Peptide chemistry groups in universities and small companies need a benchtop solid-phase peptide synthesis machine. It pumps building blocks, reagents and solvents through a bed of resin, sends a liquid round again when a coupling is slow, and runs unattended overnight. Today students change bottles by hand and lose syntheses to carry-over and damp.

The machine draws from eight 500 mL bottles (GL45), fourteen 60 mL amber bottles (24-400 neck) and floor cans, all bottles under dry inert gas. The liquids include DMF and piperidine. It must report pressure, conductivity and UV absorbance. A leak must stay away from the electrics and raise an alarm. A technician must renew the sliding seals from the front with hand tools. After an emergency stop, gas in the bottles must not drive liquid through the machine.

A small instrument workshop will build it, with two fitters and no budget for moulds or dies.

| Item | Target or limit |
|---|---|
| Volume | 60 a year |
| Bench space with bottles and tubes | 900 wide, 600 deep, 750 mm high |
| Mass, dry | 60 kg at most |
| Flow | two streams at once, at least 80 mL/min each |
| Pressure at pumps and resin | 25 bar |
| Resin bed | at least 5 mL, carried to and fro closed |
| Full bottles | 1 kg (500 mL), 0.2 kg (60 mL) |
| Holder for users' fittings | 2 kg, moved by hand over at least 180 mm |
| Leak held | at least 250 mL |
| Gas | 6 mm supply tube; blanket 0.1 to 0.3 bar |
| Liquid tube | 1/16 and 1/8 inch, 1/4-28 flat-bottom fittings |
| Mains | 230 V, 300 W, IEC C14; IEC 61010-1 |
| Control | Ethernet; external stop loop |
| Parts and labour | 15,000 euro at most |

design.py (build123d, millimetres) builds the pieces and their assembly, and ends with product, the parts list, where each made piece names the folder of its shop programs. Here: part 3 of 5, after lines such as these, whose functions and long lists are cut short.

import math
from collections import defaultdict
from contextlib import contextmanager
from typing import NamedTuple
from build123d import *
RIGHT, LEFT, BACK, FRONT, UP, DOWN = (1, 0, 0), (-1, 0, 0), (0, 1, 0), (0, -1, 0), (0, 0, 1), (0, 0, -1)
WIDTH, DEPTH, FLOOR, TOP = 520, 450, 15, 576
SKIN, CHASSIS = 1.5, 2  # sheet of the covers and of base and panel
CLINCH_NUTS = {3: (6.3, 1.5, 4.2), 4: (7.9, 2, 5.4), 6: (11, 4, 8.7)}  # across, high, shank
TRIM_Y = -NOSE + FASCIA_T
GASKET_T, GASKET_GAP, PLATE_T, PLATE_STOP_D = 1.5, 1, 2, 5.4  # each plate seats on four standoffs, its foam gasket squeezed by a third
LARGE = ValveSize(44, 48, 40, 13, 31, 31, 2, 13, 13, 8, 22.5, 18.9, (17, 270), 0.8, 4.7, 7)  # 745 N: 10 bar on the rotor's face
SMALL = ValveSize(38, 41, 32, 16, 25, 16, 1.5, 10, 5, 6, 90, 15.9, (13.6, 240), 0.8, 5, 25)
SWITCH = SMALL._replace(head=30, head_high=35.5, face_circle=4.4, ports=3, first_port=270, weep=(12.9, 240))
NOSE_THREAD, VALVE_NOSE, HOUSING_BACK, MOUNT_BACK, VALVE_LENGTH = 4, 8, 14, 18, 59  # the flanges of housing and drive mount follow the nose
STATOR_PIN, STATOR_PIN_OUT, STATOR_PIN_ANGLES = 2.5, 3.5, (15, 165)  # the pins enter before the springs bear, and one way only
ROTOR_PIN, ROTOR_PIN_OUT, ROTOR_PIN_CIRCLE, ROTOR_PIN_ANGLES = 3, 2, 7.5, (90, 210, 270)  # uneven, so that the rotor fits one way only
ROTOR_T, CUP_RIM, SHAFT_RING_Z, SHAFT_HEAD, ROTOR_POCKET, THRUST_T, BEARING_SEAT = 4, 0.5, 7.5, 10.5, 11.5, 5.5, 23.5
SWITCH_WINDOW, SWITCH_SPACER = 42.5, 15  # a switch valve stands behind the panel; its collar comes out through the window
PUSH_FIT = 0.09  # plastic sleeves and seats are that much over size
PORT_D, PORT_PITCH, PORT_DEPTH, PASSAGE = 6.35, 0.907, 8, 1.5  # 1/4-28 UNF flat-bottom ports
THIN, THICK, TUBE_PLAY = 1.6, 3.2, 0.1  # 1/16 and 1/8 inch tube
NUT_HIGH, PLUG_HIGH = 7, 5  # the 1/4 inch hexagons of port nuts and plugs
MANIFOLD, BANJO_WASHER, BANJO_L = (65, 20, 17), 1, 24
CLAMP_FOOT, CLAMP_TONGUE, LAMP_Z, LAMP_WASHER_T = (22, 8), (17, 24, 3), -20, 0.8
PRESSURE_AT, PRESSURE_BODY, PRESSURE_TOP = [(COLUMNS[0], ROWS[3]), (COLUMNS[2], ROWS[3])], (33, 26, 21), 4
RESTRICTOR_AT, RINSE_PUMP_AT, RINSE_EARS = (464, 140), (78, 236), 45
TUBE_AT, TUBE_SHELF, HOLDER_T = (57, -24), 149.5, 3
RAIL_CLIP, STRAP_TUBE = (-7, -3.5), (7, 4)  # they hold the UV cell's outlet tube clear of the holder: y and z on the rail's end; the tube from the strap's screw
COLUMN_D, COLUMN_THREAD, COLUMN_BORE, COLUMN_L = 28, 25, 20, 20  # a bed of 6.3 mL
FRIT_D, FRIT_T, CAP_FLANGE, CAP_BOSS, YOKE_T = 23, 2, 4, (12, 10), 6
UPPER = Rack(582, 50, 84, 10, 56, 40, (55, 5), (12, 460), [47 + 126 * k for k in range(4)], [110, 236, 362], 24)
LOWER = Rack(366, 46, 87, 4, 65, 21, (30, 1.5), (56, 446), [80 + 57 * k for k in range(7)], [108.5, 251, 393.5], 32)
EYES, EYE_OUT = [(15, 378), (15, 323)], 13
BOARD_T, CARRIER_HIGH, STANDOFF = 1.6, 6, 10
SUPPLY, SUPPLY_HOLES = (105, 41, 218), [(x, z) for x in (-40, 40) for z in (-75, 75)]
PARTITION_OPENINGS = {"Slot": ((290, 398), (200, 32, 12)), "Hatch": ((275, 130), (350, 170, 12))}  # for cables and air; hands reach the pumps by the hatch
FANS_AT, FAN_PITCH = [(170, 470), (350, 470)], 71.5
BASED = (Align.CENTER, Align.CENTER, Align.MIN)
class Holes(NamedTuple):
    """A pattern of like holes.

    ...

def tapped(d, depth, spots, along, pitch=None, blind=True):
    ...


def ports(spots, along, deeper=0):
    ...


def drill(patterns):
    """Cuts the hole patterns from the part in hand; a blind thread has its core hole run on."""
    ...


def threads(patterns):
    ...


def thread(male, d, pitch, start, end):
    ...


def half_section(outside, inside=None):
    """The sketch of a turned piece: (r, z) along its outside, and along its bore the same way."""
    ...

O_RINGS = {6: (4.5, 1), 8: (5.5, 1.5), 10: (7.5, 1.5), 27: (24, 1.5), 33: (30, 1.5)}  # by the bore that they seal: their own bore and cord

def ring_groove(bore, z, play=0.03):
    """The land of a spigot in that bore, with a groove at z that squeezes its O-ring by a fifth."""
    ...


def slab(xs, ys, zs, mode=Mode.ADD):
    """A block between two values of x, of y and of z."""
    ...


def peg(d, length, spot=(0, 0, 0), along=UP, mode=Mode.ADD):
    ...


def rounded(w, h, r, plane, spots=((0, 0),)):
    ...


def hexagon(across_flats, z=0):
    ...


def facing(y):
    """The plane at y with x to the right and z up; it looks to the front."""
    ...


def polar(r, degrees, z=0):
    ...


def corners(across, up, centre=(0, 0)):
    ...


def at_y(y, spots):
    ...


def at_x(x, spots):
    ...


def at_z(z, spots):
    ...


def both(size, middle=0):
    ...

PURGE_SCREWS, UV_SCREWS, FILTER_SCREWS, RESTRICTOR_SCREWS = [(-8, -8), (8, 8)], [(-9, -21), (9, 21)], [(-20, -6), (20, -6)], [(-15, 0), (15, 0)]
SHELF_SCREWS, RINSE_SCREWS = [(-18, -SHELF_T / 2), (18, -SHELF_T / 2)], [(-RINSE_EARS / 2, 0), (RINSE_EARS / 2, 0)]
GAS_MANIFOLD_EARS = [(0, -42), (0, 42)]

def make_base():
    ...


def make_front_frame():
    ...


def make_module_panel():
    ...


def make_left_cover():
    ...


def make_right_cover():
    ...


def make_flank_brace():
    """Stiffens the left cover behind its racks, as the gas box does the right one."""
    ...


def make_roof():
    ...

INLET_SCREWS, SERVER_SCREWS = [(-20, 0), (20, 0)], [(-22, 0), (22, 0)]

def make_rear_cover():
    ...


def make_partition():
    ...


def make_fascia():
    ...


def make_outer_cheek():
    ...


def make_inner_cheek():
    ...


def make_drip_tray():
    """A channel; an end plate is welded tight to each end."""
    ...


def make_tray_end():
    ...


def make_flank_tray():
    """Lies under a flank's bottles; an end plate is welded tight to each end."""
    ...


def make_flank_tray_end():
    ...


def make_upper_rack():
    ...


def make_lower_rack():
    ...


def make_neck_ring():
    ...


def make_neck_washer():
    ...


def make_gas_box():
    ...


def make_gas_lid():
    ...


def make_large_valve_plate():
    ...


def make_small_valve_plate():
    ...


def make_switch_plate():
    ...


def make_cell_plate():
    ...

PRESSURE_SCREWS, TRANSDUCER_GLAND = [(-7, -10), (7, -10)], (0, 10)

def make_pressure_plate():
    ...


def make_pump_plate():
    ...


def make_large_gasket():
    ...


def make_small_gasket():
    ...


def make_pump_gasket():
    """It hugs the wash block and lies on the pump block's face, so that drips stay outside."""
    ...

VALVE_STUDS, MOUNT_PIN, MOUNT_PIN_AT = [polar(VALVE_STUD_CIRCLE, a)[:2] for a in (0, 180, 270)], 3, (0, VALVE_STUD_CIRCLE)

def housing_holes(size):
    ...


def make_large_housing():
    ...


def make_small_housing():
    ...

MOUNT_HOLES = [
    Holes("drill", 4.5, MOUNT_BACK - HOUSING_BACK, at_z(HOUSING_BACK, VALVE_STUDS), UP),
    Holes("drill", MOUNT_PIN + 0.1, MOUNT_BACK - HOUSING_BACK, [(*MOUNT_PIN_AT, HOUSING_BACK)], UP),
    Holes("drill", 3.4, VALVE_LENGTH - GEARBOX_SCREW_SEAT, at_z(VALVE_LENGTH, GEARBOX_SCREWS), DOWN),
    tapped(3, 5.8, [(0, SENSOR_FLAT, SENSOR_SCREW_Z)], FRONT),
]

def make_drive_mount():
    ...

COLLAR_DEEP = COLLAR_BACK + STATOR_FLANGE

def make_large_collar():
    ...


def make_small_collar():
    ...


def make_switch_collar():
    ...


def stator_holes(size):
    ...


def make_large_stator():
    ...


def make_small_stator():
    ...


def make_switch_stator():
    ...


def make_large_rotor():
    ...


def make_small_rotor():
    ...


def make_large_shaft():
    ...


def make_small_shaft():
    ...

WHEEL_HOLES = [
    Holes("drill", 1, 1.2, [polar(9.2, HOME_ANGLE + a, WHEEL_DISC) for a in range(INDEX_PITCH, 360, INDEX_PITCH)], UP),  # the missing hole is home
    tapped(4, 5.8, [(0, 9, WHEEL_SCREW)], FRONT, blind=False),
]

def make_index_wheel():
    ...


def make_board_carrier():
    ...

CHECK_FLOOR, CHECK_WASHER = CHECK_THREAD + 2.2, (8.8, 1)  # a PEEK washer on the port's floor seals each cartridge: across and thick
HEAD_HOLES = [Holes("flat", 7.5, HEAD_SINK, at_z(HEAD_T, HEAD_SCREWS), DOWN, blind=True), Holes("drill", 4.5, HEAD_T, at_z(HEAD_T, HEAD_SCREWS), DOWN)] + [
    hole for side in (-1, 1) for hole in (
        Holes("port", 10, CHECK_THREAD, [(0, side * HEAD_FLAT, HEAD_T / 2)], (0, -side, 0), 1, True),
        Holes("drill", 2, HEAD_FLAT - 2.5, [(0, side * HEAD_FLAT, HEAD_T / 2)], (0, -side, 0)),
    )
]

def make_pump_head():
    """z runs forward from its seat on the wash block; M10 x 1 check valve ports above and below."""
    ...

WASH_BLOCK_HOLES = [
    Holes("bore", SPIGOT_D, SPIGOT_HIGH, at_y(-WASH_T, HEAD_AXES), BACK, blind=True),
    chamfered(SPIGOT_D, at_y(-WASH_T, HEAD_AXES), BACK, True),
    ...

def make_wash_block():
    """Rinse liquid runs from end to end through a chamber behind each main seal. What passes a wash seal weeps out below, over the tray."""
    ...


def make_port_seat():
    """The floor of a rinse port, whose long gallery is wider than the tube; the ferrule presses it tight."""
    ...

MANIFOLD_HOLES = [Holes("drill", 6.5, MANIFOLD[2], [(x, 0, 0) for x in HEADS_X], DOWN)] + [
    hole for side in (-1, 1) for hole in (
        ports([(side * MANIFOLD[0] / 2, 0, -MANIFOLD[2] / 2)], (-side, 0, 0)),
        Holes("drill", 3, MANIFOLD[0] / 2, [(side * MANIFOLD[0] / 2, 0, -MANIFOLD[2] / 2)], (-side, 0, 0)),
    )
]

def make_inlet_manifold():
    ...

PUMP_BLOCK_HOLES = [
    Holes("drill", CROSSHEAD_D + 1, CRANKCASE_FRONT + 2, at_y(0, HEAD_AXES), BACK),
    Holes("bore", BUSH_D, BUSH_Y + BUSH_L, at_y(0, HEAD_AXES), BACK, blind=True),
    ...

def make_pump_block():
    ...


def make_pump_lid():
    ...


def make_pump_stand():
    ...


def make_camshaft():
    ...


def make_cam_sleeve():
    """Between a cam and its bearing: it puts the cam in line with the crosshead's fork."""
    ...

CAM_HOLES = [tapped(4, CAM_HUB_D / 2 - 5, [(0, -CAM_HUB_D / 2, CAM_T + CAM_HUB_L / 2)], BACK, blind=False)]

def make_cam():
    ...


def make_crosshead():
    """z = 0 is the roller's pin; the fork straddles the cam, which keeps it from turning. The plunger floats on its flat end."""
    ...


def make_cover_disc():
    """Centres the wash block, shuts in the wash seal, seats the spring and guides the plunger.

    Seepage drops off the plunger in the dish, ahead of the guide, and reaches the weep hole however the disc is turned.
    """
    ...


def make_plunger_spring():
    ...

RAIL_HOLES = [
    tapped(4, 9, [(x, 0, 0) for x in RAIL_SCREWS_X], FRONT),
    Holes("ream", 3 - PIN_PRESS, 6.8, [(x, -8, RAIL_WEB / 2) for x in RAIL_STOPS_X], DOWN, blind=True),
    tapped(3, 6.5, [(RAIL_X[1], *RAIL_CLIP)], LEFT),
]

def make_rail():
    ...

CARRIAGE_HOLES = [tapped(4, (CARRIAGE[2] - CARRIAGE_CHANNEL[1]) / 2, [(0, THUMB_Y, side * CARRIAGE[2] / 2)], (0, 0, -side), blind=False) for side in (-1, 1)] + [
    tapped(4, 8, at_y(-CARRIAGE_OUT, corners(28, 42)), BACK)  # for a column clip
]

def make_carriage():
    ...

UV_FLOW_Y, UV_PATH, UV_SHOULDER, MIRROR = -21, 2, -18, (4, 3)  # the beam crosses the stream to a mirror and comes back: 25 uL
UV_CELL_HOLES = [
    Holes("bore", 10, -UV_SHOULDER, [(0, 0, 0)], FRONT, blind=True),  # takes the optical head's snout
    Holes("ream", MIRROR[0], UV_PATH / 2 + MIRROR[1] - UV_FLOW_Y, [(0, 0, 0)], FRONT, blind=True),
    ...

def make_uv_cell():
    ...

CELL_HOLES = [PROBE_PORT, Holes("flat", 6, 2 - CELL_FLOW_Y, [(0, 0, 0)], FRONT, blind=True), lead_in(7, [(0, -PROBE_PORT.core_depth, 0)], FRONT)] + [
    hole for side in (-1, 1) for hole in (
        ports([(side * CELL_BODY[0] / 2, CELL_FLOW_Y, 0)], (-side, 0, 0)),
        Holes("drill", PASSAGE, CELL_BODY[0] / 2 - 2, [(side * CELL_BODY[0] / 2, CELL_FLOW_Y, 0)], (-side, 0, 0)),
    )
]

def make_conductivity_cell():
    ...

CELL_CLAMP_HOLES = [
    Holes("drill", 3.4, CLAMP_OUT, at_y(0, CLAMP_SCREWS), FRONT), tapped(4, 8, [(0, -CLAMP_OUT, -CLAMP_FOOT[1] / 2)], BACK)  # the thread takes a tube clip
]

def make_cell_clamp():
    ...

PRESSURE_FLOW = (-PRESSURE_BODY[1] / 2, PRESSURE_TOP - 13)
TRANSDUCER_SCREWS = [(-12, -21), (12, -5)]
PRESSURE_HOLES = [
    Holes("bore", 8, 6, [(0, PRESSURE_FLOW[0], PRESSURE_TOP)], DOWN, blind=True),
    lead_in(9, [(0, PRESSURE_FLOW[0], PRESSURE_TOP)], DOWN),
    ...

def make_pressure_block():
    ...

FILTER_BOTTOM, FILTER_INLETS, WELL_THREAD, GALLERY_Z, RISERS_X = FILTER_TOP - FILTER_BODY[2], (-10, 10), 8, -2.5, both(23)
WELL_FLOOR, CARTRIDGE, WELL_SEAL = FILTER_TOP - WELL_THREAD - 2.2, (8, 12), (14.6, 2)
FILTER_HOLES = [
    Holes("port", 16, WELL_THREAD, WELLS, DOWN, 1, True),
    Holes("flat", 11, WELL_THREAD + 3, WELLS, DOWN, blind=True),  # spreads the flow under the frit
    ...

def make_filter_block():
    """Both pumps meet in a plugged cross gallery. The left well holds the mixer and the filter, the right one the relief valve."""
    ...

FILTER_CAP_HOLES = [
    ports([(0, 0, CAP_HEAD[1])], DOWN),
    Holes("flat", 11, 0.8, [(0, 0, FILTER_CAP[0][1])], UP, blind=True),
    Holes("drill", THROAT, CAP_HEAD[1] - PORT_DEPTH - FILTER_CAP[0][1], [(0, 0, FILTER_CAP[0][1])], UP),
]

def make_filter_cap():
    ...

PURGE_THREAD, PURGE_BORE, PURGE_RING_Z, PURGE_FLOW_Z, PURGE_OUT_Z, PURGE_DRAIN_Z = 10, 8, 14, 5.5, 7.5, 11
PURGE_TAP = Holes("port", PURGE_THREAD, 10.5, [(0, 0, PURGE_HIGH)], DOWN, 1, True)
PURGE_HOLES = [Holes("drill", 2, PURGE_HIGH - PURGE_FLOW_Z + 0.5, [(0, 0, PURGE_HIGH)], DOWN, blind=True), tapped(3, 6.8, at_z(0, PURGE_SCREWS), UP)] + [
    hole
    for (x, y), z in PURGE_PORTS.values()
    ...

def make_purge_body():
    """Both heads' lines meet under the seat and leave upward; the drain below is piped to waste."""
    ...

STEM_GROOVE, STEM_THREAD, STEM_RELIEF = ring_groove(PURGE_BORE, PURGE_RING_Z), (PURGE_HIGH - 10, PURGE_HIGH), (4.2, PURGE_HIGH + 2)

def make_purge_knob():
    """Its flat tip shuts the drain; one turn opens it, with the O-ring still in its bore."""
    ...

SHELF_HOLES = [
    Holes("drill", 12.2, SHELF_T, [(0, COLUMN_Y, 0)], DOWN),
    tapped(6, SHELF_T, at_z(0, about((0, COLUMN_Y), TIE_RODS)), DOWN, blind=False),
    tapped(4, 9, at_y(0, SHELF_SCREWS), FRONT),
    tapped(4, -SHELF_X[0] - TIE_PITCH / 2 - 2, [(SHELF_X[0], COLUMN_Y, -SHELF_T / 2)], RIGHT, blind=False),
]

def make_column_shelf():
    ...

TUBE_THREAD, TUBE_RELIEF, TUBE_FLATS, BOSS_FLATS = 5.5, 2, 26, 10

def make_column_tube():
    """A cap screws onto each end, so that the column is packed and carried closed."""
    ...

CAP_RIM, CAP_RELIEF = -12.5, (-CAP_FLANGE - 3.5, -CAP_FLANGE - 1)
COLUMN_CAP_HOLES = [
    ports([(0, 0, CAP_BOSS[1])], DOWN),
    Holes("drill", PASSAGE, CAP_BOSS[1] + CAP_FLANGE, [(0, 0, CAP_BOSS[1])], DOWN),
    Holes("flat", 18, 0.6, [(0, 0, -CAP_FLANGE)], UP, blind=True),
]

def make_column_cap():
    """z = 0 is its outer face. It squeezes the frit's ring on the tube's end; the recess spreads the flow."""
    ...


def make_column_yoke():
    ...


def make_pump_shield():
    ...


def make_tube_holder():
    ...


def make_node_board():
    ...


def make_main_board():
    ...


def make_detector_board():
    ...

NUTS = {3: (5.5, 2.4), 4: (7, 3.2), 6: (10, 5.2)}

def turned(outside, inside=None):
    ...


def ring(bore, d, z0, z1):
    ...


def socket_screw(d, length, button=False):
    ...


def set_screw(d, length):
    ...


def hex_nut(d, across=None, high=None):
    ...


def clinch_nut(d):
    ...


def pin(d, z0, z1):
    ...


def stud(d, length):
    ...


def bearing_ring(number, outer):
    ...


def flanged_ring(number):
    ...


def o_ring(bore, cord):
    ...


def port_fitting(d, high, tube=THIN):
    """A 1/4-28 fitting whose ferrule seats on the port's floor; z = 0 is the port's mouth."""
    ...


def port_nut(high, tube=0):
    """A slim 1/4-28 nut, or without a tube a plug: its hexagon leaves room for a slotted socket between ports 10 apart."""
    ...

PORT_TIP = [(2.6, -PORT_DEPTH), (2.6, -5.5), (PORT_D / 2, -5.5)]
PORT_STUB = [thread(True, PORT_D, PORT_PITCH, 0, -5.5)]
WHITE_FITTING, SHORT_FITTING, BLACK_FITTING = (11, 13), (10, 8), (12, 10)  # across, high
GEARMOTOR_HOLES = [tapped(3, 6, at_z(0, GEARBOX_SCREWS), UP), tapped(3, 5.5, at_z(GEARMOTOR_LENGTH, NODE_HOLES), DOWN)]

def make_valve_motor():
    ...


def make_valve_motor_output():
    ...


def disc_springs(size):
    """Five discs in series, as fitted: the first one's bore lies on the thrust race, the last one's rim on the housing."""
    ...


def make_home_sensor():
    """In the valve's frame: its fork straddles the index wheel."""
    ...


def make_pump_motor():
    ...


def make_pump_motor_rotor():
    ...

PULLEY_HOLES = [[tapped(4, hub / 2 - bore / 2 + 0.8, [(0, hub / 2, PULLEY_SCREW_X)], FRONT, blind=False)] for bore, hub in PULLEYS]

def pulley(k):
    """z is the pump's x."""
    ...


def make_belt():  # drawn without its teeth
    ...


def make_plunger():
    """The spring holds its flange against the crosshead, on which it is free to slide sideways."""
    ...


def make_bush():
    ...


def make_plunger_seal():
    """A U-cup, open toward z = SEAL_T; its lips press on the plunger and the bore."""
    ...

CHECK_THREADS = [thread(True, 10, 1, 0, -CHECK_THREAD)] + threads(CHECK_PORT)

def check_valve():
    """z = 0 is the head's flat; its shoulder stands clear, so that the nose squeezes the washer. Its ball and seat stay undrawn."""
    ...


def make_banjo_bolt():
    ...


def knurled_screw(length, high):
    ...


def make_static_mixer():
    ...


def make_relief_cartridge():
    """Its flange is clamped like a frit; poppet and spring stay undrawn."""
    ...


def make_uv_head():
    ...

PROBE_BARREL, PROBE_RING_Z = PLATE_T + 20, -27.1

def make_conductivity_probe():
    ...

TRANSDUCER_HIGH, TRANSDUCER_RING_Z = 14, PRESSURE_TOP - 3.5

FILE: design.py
def make_pressure_transducer():
    with BuildPart() as transducer:
        extrude(rounded(*PRESSURE_BODY[:2], 1.5, Plane.XY.offset(PRESSURE_TOP), [(0, -PRESSURE_BODY[1] / 2)]), TRANSDUCER_HIGH)
        slab(both(PRESSURE_BODY[0] - 4), (-1.8, 0), (PRESSURE_TOP, PRESSURE_TOP + TRANSDUCER_HIGH + 7))
        with BuildSketch(facing(-1.8)):  # two flush screw heads in its back plate
            with Locations(*[(x, PRESSURE_TOP + TRANSDUCER_HIGH + 3.5) for x in both(18)]):
                Circle(2.2)
                Circle(1.9, mode=Mode.SUBTRACT)
                RegularPolygon(0.75, 6, major_radius=False)
        extrude(amount=-0.8, mode=Mode.SUBTRACT)
        groove = ring_groove(8, TRANSDUCER_RING_Z)
        add(Pos(0, PRESSURE_FLOW[0], 0) * turned([*groove, (groove[-1][0], PRESSURE_TOP)]))
        peg(6.5, 14, (TRANSDUCER_GLAND[0], 0, TRANSDUCER_GLAND[1]), BACK)
        drill([Holes("drill", 3.4, TRANSDUCER_HIGH, at_z(PRESSURE_TOP, TRANSDUCER_SCREWS), UP)])
    return transducer.part


RESTRICTOR_R, RESTRICTOR_FLOW_Z = 23.5, 9
RESTRICTOR_HOLES = [tapped(4, 9, at_z(0, RESTRICTOR_SCREWS), UP)] + [
    ports([(0, side * RESTRICTOR_R, RESTRICTOR_FLOW_Z)], (0, -side, 0)) for side in (-1, 1)
]


def make_restrictor():
    r = RESTRICTOR_R
    with BuildPart() as restrictor:
        revolve(half_section([(r, 0), (r, 15.7), (r - 0.5, 16), (r, 16.3), (r, 22.5), (r - 1.5, 24)]), Axis.Z)
        extrude(hexagon(4, 24), -3, mode=Mode.SUBTRACT)  # sets the back pressure
        peg(PASSAGE, 2 * r, (0, -r, RESTRICTOR_FLOW_Z), BACK, Mode.SUBTRACT)
        drill(RESTRICTOR_HOLES)
    return restrictor.part


INLINE_HIGH = 20
INLINE_PORT = [ports([(0, 0, INLINE_HIGH)], DOWN)]


def inline_valve():
    """Screws into a 1/4-28 port like a nut, and offers the same port at its other end; poppet and spring stay undrawn."""
    with BuildPart() as valve:
        revolve(half_section([*PORT_TIP, (PORT_D / 2, 1), (4.8, 1), (4.8, INLINE_HIGH - 0.5), (4.3, INLINE_HIGH)]), Axis.Z)
        extrude(hexagon(10, 3), 6)
        peg(PASSAGE, PORT_DEPTH + INLINE_HIGH, (0, 0, -PORT_DEPTH), mode=Mode.SUBTRACT)
        drill(INLINE_PORT)
    return valve.part


RINSE_BARBS = [(x, -23, 12) for x in (-8, 8)]


def make_rinse_pump():
    with BuildPart() as pump:
        with BuildSketch():
            Polygon(
                (-RINSE_EARS / 2 - 2, -3.5), (-8, -15), (8, -15), (RINSE_EARS / 2 + 2, -3.5), (RINSE_EARS / 2 + 4, 0),
                (RINSE_EARS / 2 + 2, 3.5), (8, 15), (-8, 15), (-RINSE_EARS / 2 - 2, 3.5), (-RINSE_EARS / 2 - 4, 0), align=None,
            )
        extrude(amount=2.5)
        peg(33, 21)
        extrude(rounded(26, 19, 2, Plane.XY, [(0, -9.5)]), 21)
        peg(28, 42, along=DOWN)  # motor
        for tip in RINSE_BARBS:
            peg(3.5, 4, tip, BACK)
            peg(THIN + TUBE_PLAY, 4, tip, BACK, Mode.SUBTRACT)
        peg(24.4, 12.2, (0, 0, 5.9), mode=Mode.SUBTRACT)
        peg(3.1, 49, (0, 0, 7), DOWN, Mode.SUBTRACT)
        drill([Holes("drill", 3.4, 2.5, at_z(0, RINSE_SCREWS), UP)])
    return pump.part


def make_rinse_rotor():
    with BuildPart() as rotor:
        peg(3, 46, (0, 0, 7), DOWN)
        peg(24, 2, (0, 0, 6))
        for k in range(3):
            peg(8, 10, polar(7.5, 120 * k, 8))
    return rotor.part


def make_tube_clip():
    with BuildPart() as clip:
        extrude(rounded(12, 10, 1.5, Plane.XY), 10)
        peg(3, 6, along=DOWN)
        peg(4, 10, (0, -5, 6), BACK, Mode.SUBTRACT)
    return clip.part


def make_tube_strap():
    """z = 0 lies on a plate, under the head of its screw."""
    x, z = STRAP_TUBE
    with BuildPart() as strap:
        slab((-3.5, x), both(7), (0, 1))
        slab(both(6, x), both(7), (0, z + 2))
        peg(3.2, 1, mode=Mode.SUBTRACT)
        peg(2, 7, (x, -3.5, z), BACK, Mode.SUBTRACT)
    return strap.part


def make_tube_eye():
    with BuildPart() as eye:
        peg(18, 6, (0, -3, EYE_OUT), BACK)
        peg(6, 5)
        peg(3, 4, along=DOWN)
        peg(14, 6, (0, -3, EYE_OUT), BACK, Mode.SUBTRACT)
    return eye.part


class Cap(NamedTuple):
    d: float
    z: tuple
    neck: float
    lip: float
    ribs: int
    tube: float
    gas: float  # its tube
    dip: float  # where the dip tube ends

    def hole(self, k, z):
        """0 is for the liquid and lies toward the cabinet; 1 and 2 are the ends of the gas passage."""
        return polar(self.neck / 5, 120 * k, z)


RING_T, BOTTLE_NECK = UPPER.ring[1], 26
VIAL_BEAD = LOWER.ring[1] + 1.5
VIAL_NECK = VIAL_BEAD + 10.2  # the GPI 24-400 finish
NECK_PLAY = 0.5  # every cap seats on the lip, clear of what is below it
RED_CAP = Cap(50, (RING_T + NECK_PLAY, 32), 45, BOTTLE_NECK, 8, THICK, THICK, -143)
WHITE_CAP = Cap(32, (VIAL_BEAD + NECK_PLAY, 18), 24, VIAL_NECK, 12, THICK, THIN, -80)
RINSE_CAP = Cap(26, (0, 16), 20, 12, 12, THIN, THIN, -76)


def make_clear_bottle():
    """z = 0 is the top of the rack; GL45 neck."""
    neck = UPPER.neck / 2
    return turned(
        [(36, -150), (41, -148.5), (43, -144), (43, -62), (41.5, -54), (25, -10), (neck, -5), (neck, RING_T), (22.5, RING_T), (22.5, BOTTLE_NECK)],
        [(0, -150), (0, -146), (39.5, -146), (40.5, -143), (40.5, -62), (39, -55), (22, -11), (17, -6), (17, BOTTLE_NECK)],
    )


def bottle_cap(size):  # its liner, tube seals and non-return valve stay undrawn
    r, (z0, z1) = size.d / 2, size.z
    with BuildPart() as cap:
        revolve(half_section([(r, z0), (r, z1 - 2), (r - 2, z1)], [(size.neck / 2, z0), (size.neck / 2, size.lip), (0, size.lip), (0, z1)]), Axis.Z)
        with Locations((0, 0, z0 + 4)), PolarLocations(r + 3.3, size.ribs):
            Cylinder(4, z1 - z0, align=BASED, mode=Mode.SUBTRACT)
        drill([Holes("drill", d + TUBE_PLAY, z1 - size.lip, [size.hole(k, z1)], DOWN) for k, d in enumerate((size.tube, size.gas, size.gas))])
    return cap.part


def cap_plug(size):
    r = (size.gas + TUBE_PLAY) / 2 + 0.02
    return turned([(r - 0.2, -4.5), (r, -4), (r, 0), (r + 1, 0), (r + 1, 1)])


def make_amber_bottle():
    """z = 0 is the top of the rack; 24-400 neck."""
    neck, under = LOWER.neck / 2, LOWER.ring[1]
    return turned(
        [(19, -85), (21, -83), (21, -11), (19.5, -7), (neck, -4.6), (neck, under), (13.5, under), (13.5, VIAL_BEAD), (12, VIAL_BEAD), (12, VIAL_NECK)],
        [(0, -85), (0, -82), (19, -82), (19, -11), (8, -6.5), (8, VIAL_NECK)],
    )


def make_rinse_tube():
    under = -HOLDER_T - NECK_PLAY
    return turned(
        [(3, -87), (10, -79), (10, under - 1), (11.5, under - 1), (11.5, under), (10, under), (10, 12)],
        [(0, -87), (0, -85.5), (2.5, -85.5), (9, -78.5), (9, 12)],
    )


def make_foot():
    return turned([(11, -FLOOR), (12, 1 - FLOOR), (13, 0), (3, 0), (3, 8)])


def make_gauge_frame():
    """z = 0 is the wall's outside; its barbs snap in behind."""
    with BuildPart() as frame:
        extrude(rounded(35, 35, 1, Plane.XY), 2)
        extrude(rounded(30.8, 30.8, 0.6, Plane.XY), -12)
        for side in (-1, 1):
            with BuildSketch(Plane.XZ):
                Polygon((side * 15, -SKIN), (side * 15.9, -SKIN), (side * 15, -7), align=None)
            extrude(amount=4, both=True)
        slab(both(28), both(28), (-12, 2), Mode.SUBTRACT)
        slab(both(29), both(29), (0, 2), Mode.SUBTRACT)
    return frame.part


def make_gauge():
    with BuildPart() as gauge:
        slab(both(28), both(28), (-12, 0))
        for zs in ((0, 2), (-25, -12)):
            slab(both(29), both(29), zs)
        peg(10, 10, (0, 0, -25), DOWN)
    return gauge.part


REGULATOR_BACK, REGULATOR_PORTS = -48, [(-11, -8), (11, -8), (0, 11)]  # in, out, gauge
G_EIGHTH, GAS_RELIEF_AT = (9.73, 0.907), (0, 20, -28)  # a second port on the regulated side takes the relief valve
REGULATOR_HOLES = [tapped(G_EIGHTH[0], 8, [GAS_RELIEF_AT], FRONT, G_EIGHTH[1])]


def make_regulator():
    with BuildPart() as regulator:
        extrude(rounded(40, 40, 5, Plane.XY.offset(-SKIN)), REGULATOR_BACK + SKIN + 6)
        peg(28, 7 + SKIN, (0, 0, -SKIN))
        for x, y in REGULATOR_PORTS:
            peg(11, 6, (x, y, REGULATOR_BACK))
        peg(8.1, 20, (0, 0, 7), DOWN, Mode.SUBTRACT)
        peg(14.2, 3.2, (0, 0, -13.1), mode=Mode.SUBTRACT)
        drill(REGULATOR_HOLES)
    return regulator.part


def make_gas_relief_valve():
    with BuildPart() as valve:
        peg(G_EIGHTH[0], 6, along=DOWN)
        extrude(hexagon(14), 6)
        peg(13, 22)
        peg(3, 13, (-6.5, 0, 12), RIGHT, Mode.SUBTRACT)  # vents
    return valve.part


def make_regulator_knob():
    with BuildPart() as knob:
        revolve(half_section([(7, -13), (7, -10), (4, -10), (4, 7), (13.4, 7), (13.2, 24), (11.7, 25.5)]), Axis.Z)
        with Locations((0, 0, 11)), PolarLocations(14, 16):
            Cylinder(1.3, 15, align=BASED, mode=Mode.SUBTRACT)
    return knob.part


GAS_VALVE_OUT = 20


def make_gas_manifold():
    """x leaves the web of the gas box."""
    with BuildPart() as manifold:
        slab((0, 4), both(30), both(94))
        slab((0, GAS_VALVE_OUT), both(30), both(72))
        for z in (-20, 4):
            slab((GAS_VALVE_OUT, 56), both(28), both(16, z))
            peg(11, 7, (12, -15, z), FRONT)
        peg(11, 7, (12, 15, -20), BACK)
        peg(14, 28, (GAS_VALVE_OUT, 0, 26), RIGHT)  # relief valve
        drill([Holes("drill", 3.4, 4, at_x(0, GAS_MANIFOLD_EARS), RIGHT)])
    return manifold.part


def panel_fitting(d, head, high, length, bore=0):
    """A threaded barrel behind a round head; z = 0 is the wall's outside."""
    return turned(
        [(d / 2, -length), (d / 2, 0), (head / 2, 0), (head / 2, high - 0.6), (head / 2 - 0.6, high)],
        bore and [(bore / 2, -length), (bore / 2, high)],
    )


OUTLET_SOCKETS = (-4, 4)


def gas_outlet(tube):
    """A bulkhead union with a socket for each flank."""
    with BuildPart() as outlet:
        add(panel_fitting(14, 18, 6, 18))
        drill([Holes("drill", 6, 20, [(0, 0, -18)], UP), Holes("drill", tube + TUBE_PLAY, 5, [(x, 0, 6) for x in OUTLET_SOCKETS], DOWN)])
        peg(10, 2, mode=Mode.SUBTRACT)
    return outlet.part


STOP_SOCKET_OUT, STOP_SOCKET_IN = 10, 14
STOP_SOCKET_HOLES = [Holes("tap", 12, 7, [(0, 0, STOP_SOCKET_OUT)], DOWN, 1)]


def make_stop_socket():
    with BuildPart() as socket:
        add(panel_fitting(12, 16, STOP_SOCKET_OUT, STOP_SOCKET_IN))
        drill(STOP_SOCKET_HOLES)
    return socket.part


SUPPLY_THREADS = [tapped(4, 5, at_y(0, SUPPLY_HOLES), BACK)]


def make_supply():
    with BuildPart() as supply:
        slab(both(SUPPLY[0]), (0, SUPPLY[1]), both(SUPPLY[2]))
        for side in (-1, 1):  # covered terminals: mains below, 24 V above
            slab(both(70), (6, 24), (side * SUPPLY[2] / 2, side * (SUPPLY[2] / 2 + 12)))
        extrude(rounded(70, 4, 2, facing(SUPPLY[1]), [(0, 10 * k) for k in range(-8, 9)]), 1, mode=Mode.SUBTRACT)
        drill(SUPPLY_THREADS)
    return supply.part


FAN_T = 25

def make_fan():
    with BuildPart() as fan:
        extrude(rounded(80, 80, 4, Plane.XY), FAN_T)
        peg(77, FAN_T, mode=Mode.SUBTRACT)
        peg(32, 4)
        for xs, ys in ((both(78), both(4)), (both(4), both(78))):
            slab(xs, ys, (0, 3))
        peg(8, 16)
        drill([Holes("drill", 4.3, FAN_T, at_z(0, corners(FAN_PITCH, FAN_PITCH)), UP)])
    return fan.part


def make_impeller():
    with BuildPart() as impeller:
        peg(32, 19, (0, 0, 4))
        for k in range(7):
            with Locations(Rot(0, 0, k * 360 / 7) * Pos(25.5, 0, 14) * Rot(40, 0, 0)):
                Box(22, 20, 1.2)
        peg(8.1, 12.1, (0, 0, 4), mode=Mode.SUBTRACT)
    return impeller.part


INLET_DEEP = 55


def make_mains_inlet():
    with BuildPart() as inlet:
        extrude(rounded(48, 54, 4, Plane.XY), 2.5)
        extrude(rounded(27.6, 47.6, 1, Plane.XY), -INLET_DEEP)
        extrude(rounded(24, 16.5, 3, Plane.XY.offset(2.5), [(0, -12)]), -17, mode=Mode.SUBTRACT)
        for x, y in ((-7, -14), (7, -14), (0, -10)):
            slab(both(2, x), both(4, y), (-15, 0))
        slab(both(18), (9, 21), (2.5, 6))  # rocker
        slab(both(22), (-2, 6), (2.5, 3.5))  # fuse drawer
        drill([Holes("drill", 3.4, 2.5, at_z(0, INLET_SCREWS), UP)])
    return inlet.part


SERVER_DEEP = 60
SERVER_HOLES = [tapped(3, 7.5, at_z(0, SERVER_SCREWS), UP)]


def make_serial_server():
    with BuildPart() as server:
        extrude(rounded(54, 26, 2, Plane.XY), SERVER_DEEP)
        slab(both(16.5), both(14.5), (-2, 0))
        slab(both(12), both(9), (-2, 12), Mode.SUBTRACT)
        drill(SERVER_HOLES)
    return server.part


def grommet(hole, wall):
    r = hole / 2
    return turned([(r + 1.5, -1.5), (r + 1.5, 0), (r, 0), (r, wall), (r + 0.8, wall), (r - 0.5, wall + 1.5)], [(r - 2, -1.5), (r - 2, wall + 1.5)])


def edge_strip(w, h, r):
    with BuildPart() as strip:
        for more, z0, z1 in ((2, -1.5, 0), (0, 0, CHASSIS), (0.8, CHASSIS, CHASSIS + 1.5)):
            extrude(rounded(w + 2 * more, h + 2 * more, r + more, Plane.XY.offset(z0)), z1 - z0)
        extrude(rounded(w - 4, h - 4, r - 2, Plane.XY), 5, both=True, mode=Mode.SUBTRACT)
    return strip.part


LUG_T, LUG_END, TAB_HIGH = 0.6, (16, 0, 1.8), 11


def make_earth_tab():
    with BuildPart() as tab:
        slab(both(14), both(8), (0, 0.8))
        slab(both(0.8), both(6.3), (0, TAB_HIGH))
    return tab.part


def make_earth_lug():
    with BuildPart() as lug:
        extrude(rounded(16, 8, 8, Plane.XY, [(4, 0)]), LUG_T)
        peg(3.6, 7, LUG_END, LEFT)
        peg(4.3, LUG_T, mode=Mode.SUBTRACT)
    return lug.part


def make_leak_sensor():
    with BuildPart() as sensor:
        extrude(rounded(24, 16, 2, Plane.XY), 8)
    return sensor.part


def make_pillar_spacer():
    with BuildPart() as spacer:
        extrude(hexagon(7), SPACER_L)
        drill(SPACER_HOLES)
    return spacer.part


SPACER_L = -TRIM_Y - 2 * SKIN
SPACER_HOLES = [tapped(4, 9, [(0, 0, 0)], UP), tapped(4, 9, [(0, 0, SPACER_L)], DOWN)]


# ================================================================ parts list: each name's shape and what it is
def made(maker, material, finish, holes=(), more=(), **words):
    listed = threads(holes) + list(more)
    return maker, {
        "folder": maker.__name__.removeprefix("make_"), "material": material, "finish": finish, **({"threads": listed} if listed else {}), **words
    }


def standard(name, maker, *sizes, **words):
    return lambda: maker(*sizes), {"bought": name, **words}


def unit(name, maker, grams, finish, material, listed=(), **words):
    return maker, {"bought": name, "grams": grams, "finish": finish, "material": material, **({"threads": list(listed)} if listed else {}), **words}


STEEL, STAINLESS, WET_STEEL, SHEET_ALU, ALU, PEEK = "steel DC01", "stainless steel 304", "stainless steel 316", "aluminium 5052-H32", "aluminium 6061-T6", "PPS-GF40"
WHITE, RED, BLACK, IVORY, BRIGHT = "#f4f4f4 paint", "#e0302e paint", "#262626 plastic", "#f6f6f4 plastic", "stainless steel"
ANODISED_BLACK = "#262626 anodised"
GEARMOTOR = "NEMA 17 stepper gearmotor 24 V 1.2 A 0.4 N m with 10:1 planetary gearbox"
STEPPER = "NEMA 23 stepper motor 1.26 N m, 2.8 A 2.5 mH winding, run at 24 V 1.4 A"
FLANGED = "flanged ball bearing F6901 12 x 24 x 6"
THRUST, RINSE, FAN, GAUGE, REGULATOR = "thrust ball bearing F10-18M", "peristaltic pump with its DC motor 24 V 3 W and gearbox", "fan 80 x 25, 24 V 2 W", "digital pressure switch 24 V, 0 to 1 bar, NPN open collector, with panel adapter", "self-locking gas pressure regulator, 0.05 to 0.35 bar, M28 panel mount"
nose_thread = lambda size: [thread(True, size.thread, 1, 0, NOSE_THREAD)]
collar_thread = lambda size: [thread(False, size.thread, 1, 0, COLLAR_DEEP - 2.5)]
barrel = lambda d, pitch, length: [thread(True, d, pitch, 0, -length)]
nut_thread = lambda d, pitch, high: [thread(False, d, pitch, 0, high)]

PIECES = {
    "Base": made(make_base, STEEL, WHITE),
    "Front frame": made(make_front_frame, STEEL, WHITE),
    "Module panel": made(make_module_panel, STEEL, WHITE),
    "Left cover": made(make_left_cover, STEEL, WHITE),
    "Right cover": made(make_right_cover, STEEL, WHITE),
    "Flank brace": made(make_flank_brace, STEEL, "zinc steel"),
    "Roof": made(make_roof, STEEL, WHITE),
    "Rear cover": made(make_rear_cover, STEEL, WHITE),
    "Partition": made(make_partition, SHEET_ALU, "aluminium"),
    "Fascia": made(make_fascia, SHEET_ALU, RED),
    "Outer cheek": made(make_outer_cheek, STEEL, WHITE),
    "Inner cheek": made(make_inner_cheek, STEEL, WHITE),
    "Drip tray": made(make_drip_tray, STAINLESS, BRIGHT),
    "Tray end": made(make_tray_end, STAINLESS, BRIGHT),
    "Flank tray": made(make_flank_tray, STAINLESS, BRIGHT),
    "Flank tray end": made(make_flank_tray_end, STAINLESS, BRIGHT),
    "Upper rack": made(make_upper_rack, STAINLESS, BRIGHT),
    "Lower rack": made(make_lower_rack, STAINLESS, BRIGHT),
    "Neck ring": made(make_neck_ring, "acetal (POM)", IVORY),
    "Neck washer": made(make_neck_washer, "acetal (POM)", "#ececec plastic"),
    "Gas box": made(make_gas_box, STEEL, WHITE),
    "Gas lid": made(make_gas_lid, STEEL, WHITE),
    "Large valve plate": made(make_large_valve_plate, SHEET_ALU, WHITE),
    "Small valve plate": made(make_small_valve_plate, SHEET_ALU, WHITE),
    "Switch plate": made(make_switch_plate, SHEET_ALU, WHITE),
    "Cell plate": made(make_cell_plate, SHEET_ALU, WHITE),
    "Pressure plate": made(make_pressure_plate, SHEET_ALU, WHITE),
    "Pump plate": made(make_pump_plate, SHEET_ALU, WHITE),
    "Large gasket": made(make_large_gasket, "foam", "grey foam"),
    "Small gasket": made(make_small_gasket, "foam", "grey foam"),
    "Pump gasket": made(make_pump_gasket, "foam", "grey foam"),
    "Large housing": made(make_large_housing, ALU, "aluminium", housing_holes(LARGE), nose_thread(LARGE)),
    "Small housing": made(make_small_housing, ALU, "aluminium", housing_holes(SMALL), nose_thread(SMALL)),
    "Drive mount": made(make_drive_mount, ALU, "aluminium", MOUNT_HOLES),
    "Large collar": made(make_large_collar, "stainless steel 303", BRIGHT, more=collar_thread(LARGE)),
    "Small collar": made(make_small_collar, "stainless steel 303", BRIGHT, more=collar_thread(SMALL)),
    "Switch collar": made(make_switch_collar, "stainless steel 303", BRIGHT, more=collar_thread(SWITCH)),
    "Large stator": made(make_large_stator, PEEK, BLACK, stator_holes(LARGE)),
    "Small stator": made(make_small_stator, PEEK, BLACK, stator_holes(SMALL)),
    "Switch stator": made(make_switch_stator, PEEK, BLACK, stator_holes(SWITCH)),
    "Large rotor": made(make_large_rotor, "PTFE", "dark grey plastic"),
    "Small rotor": made(make_small_rotor, "PTFE", "dark grey plastic"),
    "Large shaft": made(make_large_shaft, "stainless steel 303", BRIGHT),
    "Small shaft": made(make_small_shaft, "stainless steel 303", BRIGHT),
    "Index wheel": made(make_index_wheel, ALU, ANODISED_BLACK, WHEEL_HOLES),
    "Board carrier": made(make_board_carrier, "PA12", "grey plastic"),
    "Pump head": made(make_pump_head, WET_STEEL, BRIGHT, HEAD_HOLES),
    "Wash block": made(make_wash_block, WET_STEEL, BRIGHT, WASH_BLOCK_HOLES),
    "Port seat": made(make_port_seat, PEEK, IVORY),
    "Inlet manifold": made(make_inlet_manifold, WET_STEEL, BRIGHT, MANIFOLD_HOLES),
    "Pump block": made(make_pump_block, ALU, "aluminium", PUMP_BLOCK_HOLES),
    "Pump lid": made(make_pump_lid, STEEL, "zinc steel"),
    "Pump stand": made(make_pump_stand, STEEL, "zinc steel"),
    "Camshaft": made(make_camshaft, "alloy steel 42CrMo4", "steel"),
    "Cam": made(make_cam, "case-hardening steel 16MnCr5", "steel", CAM_HOLES),
    "Cam sleeve": made(make_cam_sleeve, "stainless steel 303", BRIGHT),
    "Crosshead": made(make_crosshead, "alloy steel 42CrMo4", "steel"),
    "Cover disc": made(make_cover_disc, PEEK, IVORY),
    "Plunger spring": made(make_plunger_spring, "spring steel", "steel"),
    "Rail": made(make_rail, ALU, ANODISED_BLACK, RAIL_HOLES),
    "Carriage": made(make_carriage, "acetal (POM)", BLACK, CARRIAGE_HOLES),
    "UV cell": made(make_uv_cell, PEEK, BLACK, UV_CELL_HOLES),
    "Conductivity cell": made(make_conductivity_cell, PEEK, BLACK, CELL_HOLES),
    "Cell clamp": made(make_cell_clamp, ALU, "aluminium", CELL_CLAMP_HOLES),
    "Pressure block": made(make_pressure_block, PEEK, BLACK, PRESSURE_HOLES),
    "Filter block": made(make_filter_block, PEEK, BLACK, FILTER_HOLES),
    "Filter cap": made(make_filter_cap, PEEK, IVORY, FILTER_CAP_HOLES, [thread(True, 16, 1, -2, 0.7 - WELL_THREAD)]),
    "Purge body": made(make_purge_body, PEEK, IVORY, [PURGE_TAP, *PURGE_HOLES]),
    "Purge knob": made(make_purge_knob, PEEK, IVORY, more=[thread(True, PURGE_THREAD, 1, *STEM_THREAD)]),
    "Column shelf": made(make_column_shelf, ALU, "aluminium", SHELF_HOLES),
    "Column tube": made(
        make_column_tube, WET_STEEL, BRIGHT, more=[thread(True, COLUMN_THREAD, 1, *zs) for zs in ((0, TUBE_THREAD), (COLUMN_L, COLUMN_L - TUBE_THREAD))]
    ),
    "Column cap": made(make_column_cap, WET_STEEL, BRIGHT, COLUMN_CAP_HOLES, [thread(False, COLUMN_THREAD, 1, CAP_RIM, CAP_RELIEF[0])]),
    "Column yoke": made(make_column_yoke, STAINLESS, BRIGHT),
    "Pump shield": made(make_pump_shield, STAINLESS, BRIGHT),
    "Tube holder": made(make_tube_holder, STAINLESS, BRIGHT),
    "Node board": made(make_node_board, "FR4", "green"),
    "Main board": made(make_main_board, "FR4", "green"),
    "Detector board": made(make_detector_board, "FR4", "green"),
    "Plate screw": standard("ISO7380 M3x6", socket_screw, 3, 6, True, finish="blackened steel"),
    "Rinse pump screw": standard("ISO7380 M3x8", socket_screw, 3, 8, True, finish="blackened steel"),
    "Cover screw": standard("ISO7380 M3x6", socket_screw, 3, 6, True, finish=BRIGHT),
    **{
        f"Button screw M{d}x{length}": standard(f"ISO7380 M{d}x{length}", socket_screw, d, length, True, finish=BRIGHT)
        for d, length in ((3, 8), (4, 6), (4, 8), (4, 30))
    },
    **{
        f"Cap screw M{d}x{length}": standard(f"ISO4762 M{d}x{length}", socket_screw, d, length, finish=BRIGHT)
        for d, length in ((3, 8), (3, 12), (3, 20), (3, 45), (4, 10), (4, 12), (4, 25))
    },
    "Head screw": standard("ISO4762 M4x40", socket_screw, 4, 40, finish="blackened steel"),
    "Set screw": standard("ISO4026 M4x5", set_screw, 4, 5),
    **{f"Nut M{d}": standard(f"ISO4032 M{d}", hex_nut, d, finish=BRIGHT) for d in NUTS},
    **{f"Clinch nut M{d}": standard(f"CLINCH M{d}", clinch_nut, d, finish=BRIGHT) for d in CLINCH_NUTS},
    **{  # FFKM in the stream of DMF and piperidine; EPDM on the valve shafts, which only seepage reaches
        f"O-ring {bore}": standard(f"ORING {d}x{cord}", o_ring, d, cord, material="rubber EPDM" if bore >= SMALL.pocket else "rubber FFKM")
        for bore, (d, cord) in O_RINGS.items()
    },
    "Earth stud": standard("STUD M4x12", stud, 4, 12),
    "Manifold stud": standard("STUD M3x10", stud, 3, 10),
    "Standoff": standard("STANDOFF M3x10", ring, 3, 4.2, 0, STANDOFF),
    "Stator pin": standard("ISO2338 2.5x8", pin, STATOR_PIN, 0, 8),
    "Rotor pin": standard("ISO2338 3x6", pin, ROTOR_PIN, 0, 6),
    "Mount pin": standard("ISO2338 3x8", pin, MOUNT_PIN, 0, 8),
    "Stop pin": standard("ISO2338 3x10", pin, 3, 0, 10),
    "Roller pin": standard("ISO2338 4x14", pin, 4, 0, 14),
    "Tie rod": standard("ROD M6x65", pin, 6, -65, 0, finish=BRIGHT),
    **{
        f"{name} {part}": standard(f"BEARING {number}", bearing_ring, number, part == "outer ring")
        for name, number in (("Valve bearing", 6800), ("Roller", 624))
        for part in ("inner ring", "outer ring")
    },
    "Cam bearing inner ring": unit(FLANGED, lambda: bearing_ring(6901, False), 4, "steel", "steel"),
    "Cam bearing outer ring": unit(FLANGED, lambda: flanged_ring(6901), 8, "steel", "steel"),
    "Frame stud": unit("flangeless weld stud M4 x 8, steel", lambda: stud(4, 8), 0.7, "steel", "mild steel S235", [thread(True, 4, 0.7, 0.5, 8)]),
    "Fascia stud": unit("flangeless weld stud M4 x 8, aluminium", lambda: stud(4, 8), 0.3, "aluminium", SHEET_ALU, [thread(True, 4, 0.7, 0.5, 8)]),
    "Valve stud": unit("flangeless weld stud M4 x 16, aluminium", lambda: stud(4, 16), 0.5, "aluminium", SHEET_ALU, [thread(True, 4, 0.7, 0.5, 16)]),
    "Switch stud": unit("flangeless weld stud M4 x 30, steel", lambda: stud(4, 30), 2.5, "steel", "mild steel S235", [thread(True, 4, 0.7, 0.5, 30)]),
    "Tray stud": unit("flangeless weld stud M4 x 12, stainless", lambda: stud(4, 12), 1, BRIGHT, STAINLESS, [thread(True, 4, 0.7, 0.5, 12)]),
    "Switch spacer": unit("plain spacer 4.3 x 8 x 15", lambda: ring(4.3, 8, 0, SWITCH_SPACER), 1.5, "aluminium", "aluminium"),
    "Plate standoff": unit(
        "self-clinching standoff M3, 5.4 across, 3 long",
        lambda: ring(3, PLATE_STOP_D, 0, CHASSIS + GASKET_GAP),
        0.4,
        "zinc steel",
        "steel",
        nut_thread(3, 0.5, CHASSIS + GASKET_GAP),
    ),
    "Earth tab": unit("weld-on earth tab 6.3 x 0.8", make_earth_tab, 0.8, "steel", "mild steel S235"),
    "Lock washer": unit("toothed lock washer DIN 6797 A4.3", lambda: ring(4.3, 8, 0, LUG_T), 0.15, "zinc steel", "spring steel"),
    "Valve motor": unit(GEARMOTOR, make_valve_motor, 480, "#303030 paint", "steel", threads(GEARMOTOR_HOLES)),
    "Valve motor output": unit(GEARMOTOR, make_valve_motor_output, 35, "steel", "steel"),
    "Thrust washer": unit(THRUST, lambda: ring(10, 17.8, 0, THRUST_T / 2), 2, "steel", "steel"),
    "Thrust race": unit(THRUST, lambda: ring(10.2, 18, THRUST_T / 2, THRUST_T), 3, "steel", "steel"),
    "Large disc springs": unit(
        "five disc springs DIN 2093 B20 in series, free 6.75, 745 N at 4.7", lambda: disc_springs(LARGE), 7, "blackened steel", "spring steel"
    ),
    "Small disc springs": unit(
        "five disc springs DIN 2093 B20 in series, free 6.75, 660 N at 5", lambda: disc_springs(SMALL), 10, "blackened steel", "spring steel"
    ),
    "Home sensor": unit("slotted optical sensor 5 V with plug", make_home_sensor, 2, BLACK, "PC"),
    "Port plug": unit("1/4-28 port plug with 1/4 inch hexagon", lambda: port_nut(PLUG_HIGH), 0.5, "#181818 plastic", PEEK, PORT_STUB),
    **{
        f"Port nut {tube}": unit(
            f"1/4-28 nut with 1/4 inch hexagon and ferrule for {tube} mm tube", lambda tube=tube: port_nut(NUT_HIGH, tube), 0.6, "#181818 plastic", PEEK, PORT_STUB
        )
        for tube in (THIN, THICK)
    },
    "Pump motor": unit(STEPPER, make_pump_motor, 520, "#303030 paint", "steel"),
    "Pump motor rotor": unit(STEPPER, make_pump_motor_rotor, 200, "steel", "steel"),
    "Cam pulley": unit("timing pulley HTD 3M, 45 teeth, bore 12", lambda: pulley(0), 40, "aluminium", "aluminium", threads(PULLEY_HOLES[0])),
    "Motor pulley": unit("timing pulley HTD 3M, 15 teeth, bore 6.35", lambda: pulley(1), 6, "aluminium", "aluminium", threads(PULLEY_HOLES[1])),
    "Belt": unit("timing belt HTD 225-3M-9", make_belt, 5, "black rubber", "rubber"),
    "Bush": unit("sintered bronze bush 16 x 20 x 20", make_bush, 15, "bronze", "sintered bronze"),
    "Plunger": unit("zirconia plunger 1/4 inch with flanged ferrule", make_plunger, 14, "white", "ceramic"),
    "Plunger seal": unit("spring-energised PTFE plunger seal 6.35 x 11 x 3.5", make_plunger_seal, 0.4, "#c9b98a plastic", "PTFE", flexible=True),
    "Outlet check valve": unit("outlet ball check valve cartridge M10 x 1, 316", check_valve, 9, BRIGHT, WET_STEEL, CHECK_THREADS),
    "Inlet check valve": unit("inlet ball check valve cartridge M10 x 1, 316", check_valve, 9, BRIGHT, WET_STEEL, CHECK_THREADS),
    "Check valve washer": unit("hard PEEK sealing washer 2 x 8.8 x 1", lambda: ring(2, CHECK_WASHER[0], 0, CHECK_WASHER[1]), 0.1, IVORY, PEEK),
    "Banjo bolt": unit(
        "banjo bolt 1/4-28 x 24, 316", make_banjo_bolt, 8, BRIGHT, WET_STEEL, [thread(True, PORT_D, PORT_PITCH, 8 - BANJO_L, -BANJO_L)]
    ),
    "Banjo washer": unit("hard PEEK sealing washer 6.4 x 10 x 1", lambda: ring(6.4, 10, 0, BANJO_WASHER), 0.1, IVORY, PEEK),
    "Index sensor": unit(
        "inductive proximity sensor M8 x 1, 5 to 30 V, NPN", lambda: turned([(4, -8), (4, 22)]), 10, "nickel", "brass", [thread(True, 8, 1, -8, 22)]
    ),
    "Index sensor nut": unit("lock nut M8 x 1", lambda: hex_nut(8, 10, 3), 1, "nickel", "brass", nut_thread(8, 1, 3)),
    "Thumb screw": unit("knurled nylon thumb screw M4 x 16", lambda: knurled_screw(16, 13), 1, IVORY, "PA6", barrel(4, 0.7, 16)),
    "Lock screw": unit("knurled stainless thumb screw M4 x 14", lambda: knurled_screw(14, 9), 4, BRIGHT, STAINLESS, barrel(4, 0.7, 14)),
    "UV head": unit("UV LED transflection head 24 V 2 W, with photodiode and quartz-tipped snout", make_uv_head, 380, ANODISED_BLACK, "aluminium"),
    "UV mirror": unit("UV mirror, quartz-faced, in a PTFE sleeve 4 x 3", lambda: pin(MIRROR[0] + PUSH_FIT, 0, MIRROR[1]), 0.1, "chrome", "PTFE"),
    "White fitting": unit("1/4-28 flangeless nut with ferrule, long", lambda: port_fitting(*WHITE_FITTING), 2, IVORY, "PTFE", PORT_STUB),
    "Short fitting": unit("1/4-28 flangeless nut with ferrule, short", lambda: port_fitting(*SHORT_FITTING), 1.5, IVORY, "PTFE", PORT_STUB),
    "Black fitting": unit("1/4-28 fingertight PEEK nut with ferrule", lambda: port_fitting(*BLACK_FITTING), 2, BLACK, PEEK, PORT_STUB),
    "Conductivity probe": unit(
        "conductivity probe with thermistor, M10 x 1", make_conductivity_probe, 20, BRIGHT, WET_STEEL, barrel(10, 1, PROBE_BARREL)
    ),
    "Status lamp": unit("panel LED 5 V, M8", lambda: panel_fitting(8, 9.5, 3, 14), 4, "chrome", "brass", barrel(8, 0.75, 14)),
    "Lamp washer": unit("nylon washer 8.4 x 18 x 0.8", lambda: ring(8.4, 18, 0, LAMP_WASHER_T), 0.2, IVORY, "PA6"),
    "Status lamp nut": unit("panel LED 5 V, M8", lambda: hex_nut(8, 10, 2), 0.6, "chrome", "brass", nut_thread(8, 0.75, 2)),
    "Pressure transducer": unit("manifold-mount pressure transducer 0 to 40 bar, 5 V", make_pressure_transducer, 70, BRIGHT, WET_STEEL),
    "Restrictor": unit("adjustable back-pressure regulator, set to 2 bar, PEEK, 1/4-28", make_restrictor, 70, BLACK, PEEK, threads(RESTRICTOR_HOLES)),
    **{
        name: unit(f"in-line {kind}, PEEK and FFKM, 1/4-28 male to female", inline_valve, 3, IVORY, PEEK, PORT_STUB + threads(INLINE_PORT))
        for name, kind in (
            ("Return relief valve", "outlet relief valve, opens at 5.2 bar (75 psi)"),
            ("Back-pressure valve", "outlet back-pressure valve, opens at 1.4 bar (20 psi)"),
            ("Reagent check valve", "inlet check valve, opens at 0.07 bar (1 psi)"),
        )
    },
    "Filter frit": unit("sintered frit 10 um in PTFE ring, 14.6 x 2", lambda: ring(2, WELL_SEAL[0], 0, WELL_SEAL[1]), 1, IVORY, "PTFE"),
    "Column frit": unit("sintered frit 10 um in PTFE ring, 23 x 2", lambda: ring(2, FRIT_D, 0, FRIT_T), 4, BRIGHT, "PTFE"),
    "Static mixer": unit("static mixer element 8 x 12", make_static_mixer, 0.6, IVORY, "PTFE"),
    "Relief cartridge": unit("liquid relief valve cartridge 27.5 bar (400 psi), 8 x 12, in PTFE ring", make_relief_cartridge, 2, IVORY, "PTFE"),
    "Rinse pump": unit(RINSE, make_rinse_pump, 100, "#d4d4d4 plastic", "PP"),
    "Rinse rotor": unit(RINSE, make_rinse_rotor, 10, IVORY, "acetal (POM)"),
    "Rinse tube": unit("centrifuge tube 25 mL with screw cap", make_rinse_tube, 7, "clear", "PP", [thread(True, 20, 2, 2, 12)]),
    "Rinse tube cap": unit(
        "centrifuge tube 25 mL with screw cap", lambda: bottle_cap(RINSE_CAP), 3, "#1f6fe8 plastic", "HDPE", nut_thread(20, 2, 12)
    ),
    "Tube clip": unit("nylon tube clip with M3 stem", make_tube_clip, 1, IVORY, "PA6", barrel(3, 0.5, 6)),
    "Tube strap": unit("nylon P-clip for 1.6 mm tube and M3 screw", make_tube_strap, 0.4, IVORY, "PA6"),
    "Tube eye": unit("nylon tube eye with M3 stem", make_tube_eye, 1, IVORY, "PA6", barrel(3, 0.5, 4)),
    "Clear bottle": unit("laboratory bottle 500 mL GL45", make_clear_bottle, 290, "clear", "glass", [thread(True, 45, 4, RED_CAP.z[0], BOTTLE_NECK)]),
    "Red cap": unit(
        "GL45 delivery cap with gas through-passage",
        lambda: bottle_cap(RED_CAP),
        22,
        "#e0302e plastic",
        "PBT-GF30",
        [thread(False, 45, 4, RED_CAP.z[0], BOTTLE_NECK)],
    ),
    "Amber bottle": unit("amber bottle 60 mL, 24-400", make_amber_bottle, 65, "#3a0f12 plastic", "glass", [thread(True, 24, 3.2, WHITE_CAP.z[0], VIAL_NECK)]),
    "White cap": unit(
        "24-400 delivery cap with gas through-passage",
        lambda: bottle_cap(WHITE_CAP),
        9,
        "#ececec plastic",
        "PP",
        [thread(False, 24, 3.2, WHITE_CAP.z[0], VIAL_NECK)],
    ),
    **{
        f"Cap plug {cap.gas}": unit(f"blanking plug for a {cap.gas} mm tube port", lambda cap=cap: cap_plug(cap), 0.1, IVORY, "PTFE")
        for cap in (RED_CAP, WHITE_CAP)
    },
    "Foot": unit("rubber-faced machine foot 26 x 15, M6", make_foot, 14, "#e4e0e0 plastic", "PA6", [thread(True, 6, 1, 0, 8)]),
    "Pillar spacer": unit("hexagon spacer M4 x 55, tapped both ends", make_pillar_spacer, 15, "nickel", "brass", threads(SPACER_HOLES)),
    "Gauge frame": unit(GAUGE, make_gauge_frame, 4, "#9a9a9a plastic", "acetal (POM)"),
    "Gauge": unit(GAUGE, make_gauge, 45, IVORY, "PBT-GF30"),
    "Regulator": unit(REGULATOR, make_regulator, 150, "aluminium", "aluminium", [thread(True, 28, 1, -SKIN, 7), *threads(REGULATOR_HOLES)]),
    "Gas relief valve": unit("gas relief valve G1/8, opens at 0.5 bar", make_gas_relief_valve, 22, "nickel", "brass", barrel(*G_EIGHTH, 6)),
    "Regulator nut": unit("panel nut M28 x 1", lambda: ring(28, 37, 0, 6), 4, "#8c8c8c plastic", "acetal (POM)", nut_thread(28, 1, 6)),
    "Regulator knob": unit(REGULATOR, make_regulator_knob, 14, "#9c9c9c plastic", "acetal (POM)"),
    "Gas manifold": unit("two-station solenoid valve manifold 24 V 2 x 1.5 W with relief valve", make_gas_manifold, 240, "aluminium", "aluminium"),
    "Bulkhead": unit("push-in bulkhead union 6 mm, M14", lambda: panel_fitting(14, 18, 6, 18, 6), 14, "nickel", "brass", barrel(14, 1, 18)),
    **{
        f"Gas outlet {tube}": unit(
            f"push-in bulkhead branch 6 mm to twice {tube} mm, M14", lambda tube=tube: gas_outlet(tube), 15, "nickel", "brass", barrel(14, 1, 18)
        )
        for tube in (THIN, THICK)
    },

    "Bulkhead nut": unit("lock nut M14 x 1", lambda: hex_nut(14, 17, 4), 3, "nickel", "brass", nut_thread(14, 1, 4)),
    "Power button": unit(
        "illuminated standby push button 24 V, M19", lambda: panel_fitting(19, 25, 2, 32), 25, "#b8b8b8 paint", STAINLESS, barrel(19, 1, 20)
    ),
    "Power button nut": unit("lock nut M19 x 1", lambda: hex_nut(19, 22, 3), 4, BRIGHT, STAINLESS, nut_thread(19, 1, 3)),
    "Stop socket": unit(
        "M12 panel socket, 4 poles, for the emergency stop loop",
        make_stop_socket,
        14,
        "nickel",
        "brass",
        barrel(12, 1, STOP_SOCKET_IN) + threads(STOP_SOCKET_HOLES),
    ),
    "Stop plug": unit("M12 bridging plug", lambda: panel_fitting(12, 14.5, 14, 6), 8, "nickel", "brass", barrel(12, 1, 6)),  # closes the loop where no stop button is wired in
    "Stop socket nut": unit("lock nut M12 x 1", lambda: hex_nut(12, 15, 3), 2, "nickel", "brass", nut_thread(12, 1, 3)),
    "Supply": unit("enclosed power supply 100 to 240 V in, 24 V 450 W out", make_supply, 1200, "aluminium", "aluminium", threads(SUPPLY_THREADS)),
    "Fan": unit(FAN, make_fan, 60, BLACK, "PBT-GF30"),
    "Impeller": unit(FAN, make_impeller, 25, BLACK, "PBT-GF30"),
    "Mains inlet": unit("IEC C14 inlet 250 V 6 A with two-pole switch, fuse and filter", make_mains_inlet, 110, BLACK, "PA6-GF30 V0"),
    "Serial server": unit("serial to Ethernet server 24 V 1 W", make_serial_server, 80, "#404850 paint", "aluminium", threads(SERVER_HOLES)),
    **{
        f"{name} edging": unit(
            "rubber edge strip for 2 mm sheet, cut to length",
            lambda size=size: edge_strip(*size),
            round(0.04 * sum(size[:2])),
            "black rubber",
            "rubber",
        )
        for name, (_, size) in PARTITION_OPENINGS.items()
    },
    "Pillar grommet": unit("white rubber grommet 20 x 16 for 1.5 mm", lambda: grommet(20, SKIN), 2, "#f0f0f0 rubber", "rubber EPDM"),
    "Gas box grommet": unit("rubber grommet 20 x 16 for 1.5 mm", lambda: grommet(20, SKIN), 2, "black rubber", "rubber"),
    "Tray grommet": unit("white rubber grommet 8 x 4 for 2 mm", lambda: grommet(8, CHASSIS), 0.3, "#f0f0f0 rubber", "rubber EPDM"),
    "Flank grommet": unit("white rubber grommet 8 x 4 for 1.5 mm", lambda: grommet(8, SKIN), 0.3, "#f0f0f0 rubber", "rubber EPDM"),
    "Earth lug": unit("crimp ring terminal M4, 1.5 mm2", make_earth_lug, 1, "tin", "copper"),
    "Leak sensor": unit("self-adhesive optical leak sensor 5 V", make_leak_sensor, 5, "grey plastic", "PPSU"),
}


# ================================================================ where each copy sits, how it is held, and the order of assembly
PLACES, BODIES, JOINS, JOINTS, DRIVES, COUPLES, FOLLOWERS, SPRINGS, STOPS, FLOWS, CABLES = defaultdict(list), defaultdict(list, frame=[]), *([] for _ in range(9))
ORDER = [[]]  # the last list is the group in hand
FROM_THE_REAR = [(0, 50, 0), (0, 0, 40), (0, DEPTH, 0)]  # over the base's rear flange


def seat(spot, z_dir=UP, x_dir=None):
    return Plane(origin=tuple(spot), x_dir=x_dir, z_dir=tuple(z_dir)).location


def turn(frame, way):
    """A direction of that frame, in the product's."""
    return [round(v, 6) for v in (frame * Pos(way)).position - frame.position]


def coming(way, travel):
    return {"path": [list(move) for move in way]} if travel is None else {"from": list(way), "travel": travel}


def copy(piece, place, body=None):
    PLACES[piece].append(place)
    name = f"{piece}-{len(PLACES[piece])}"
    if body:
        BODIES[body].append(name)
    return name


def put(piece, places, way=None, travel=None, body=None, on=None):
    """One step of the assembly; on: (copy, join). Gives the copy's name, or the names of several."""
    names = [copy(piece, place, body) for place in (places if isinstance(places, list) else [places])]
    ORDER[-1].append({"put": names, **(coming(way, travel) if way else {})})
    JOINS.extend([name, *on] for name in names if on)
    return names if isinstance(places, list) else names[0]


def put_unit(parts, place, way=None, travel=None):
    """The parts of one bought unit, each (piece, body) or (piece, body, its own place), in one step."""
    names = [copy(piece, place * own[0] if own else place, body) for piece, body, *own in parts]
    ORDER[-1].append({"put": names, **(coming(way, travel) if way else {})})
    return names


def fasten(piece, spots, out, frame=Location(), travel=None, **words):
    """Screws or nuts that bear at the spots and come from the side that "out" points to."""
    length = piece.rpartition("x")[2]
    return put(piece, [frame * seat(spot, out) for spot in spots], turn(frame, out), travel or (int(length) if length.isdigit() else 12) + 2, **words)


def press_in(piece, spots, into, sheet):
    """Studs and standoffs, clinched into a sheet from its far face."""
    return put(piece, [seat(spot, into) for spot in spots], [-v for v in into], 14, on=(sheet, "press"))  # clinched
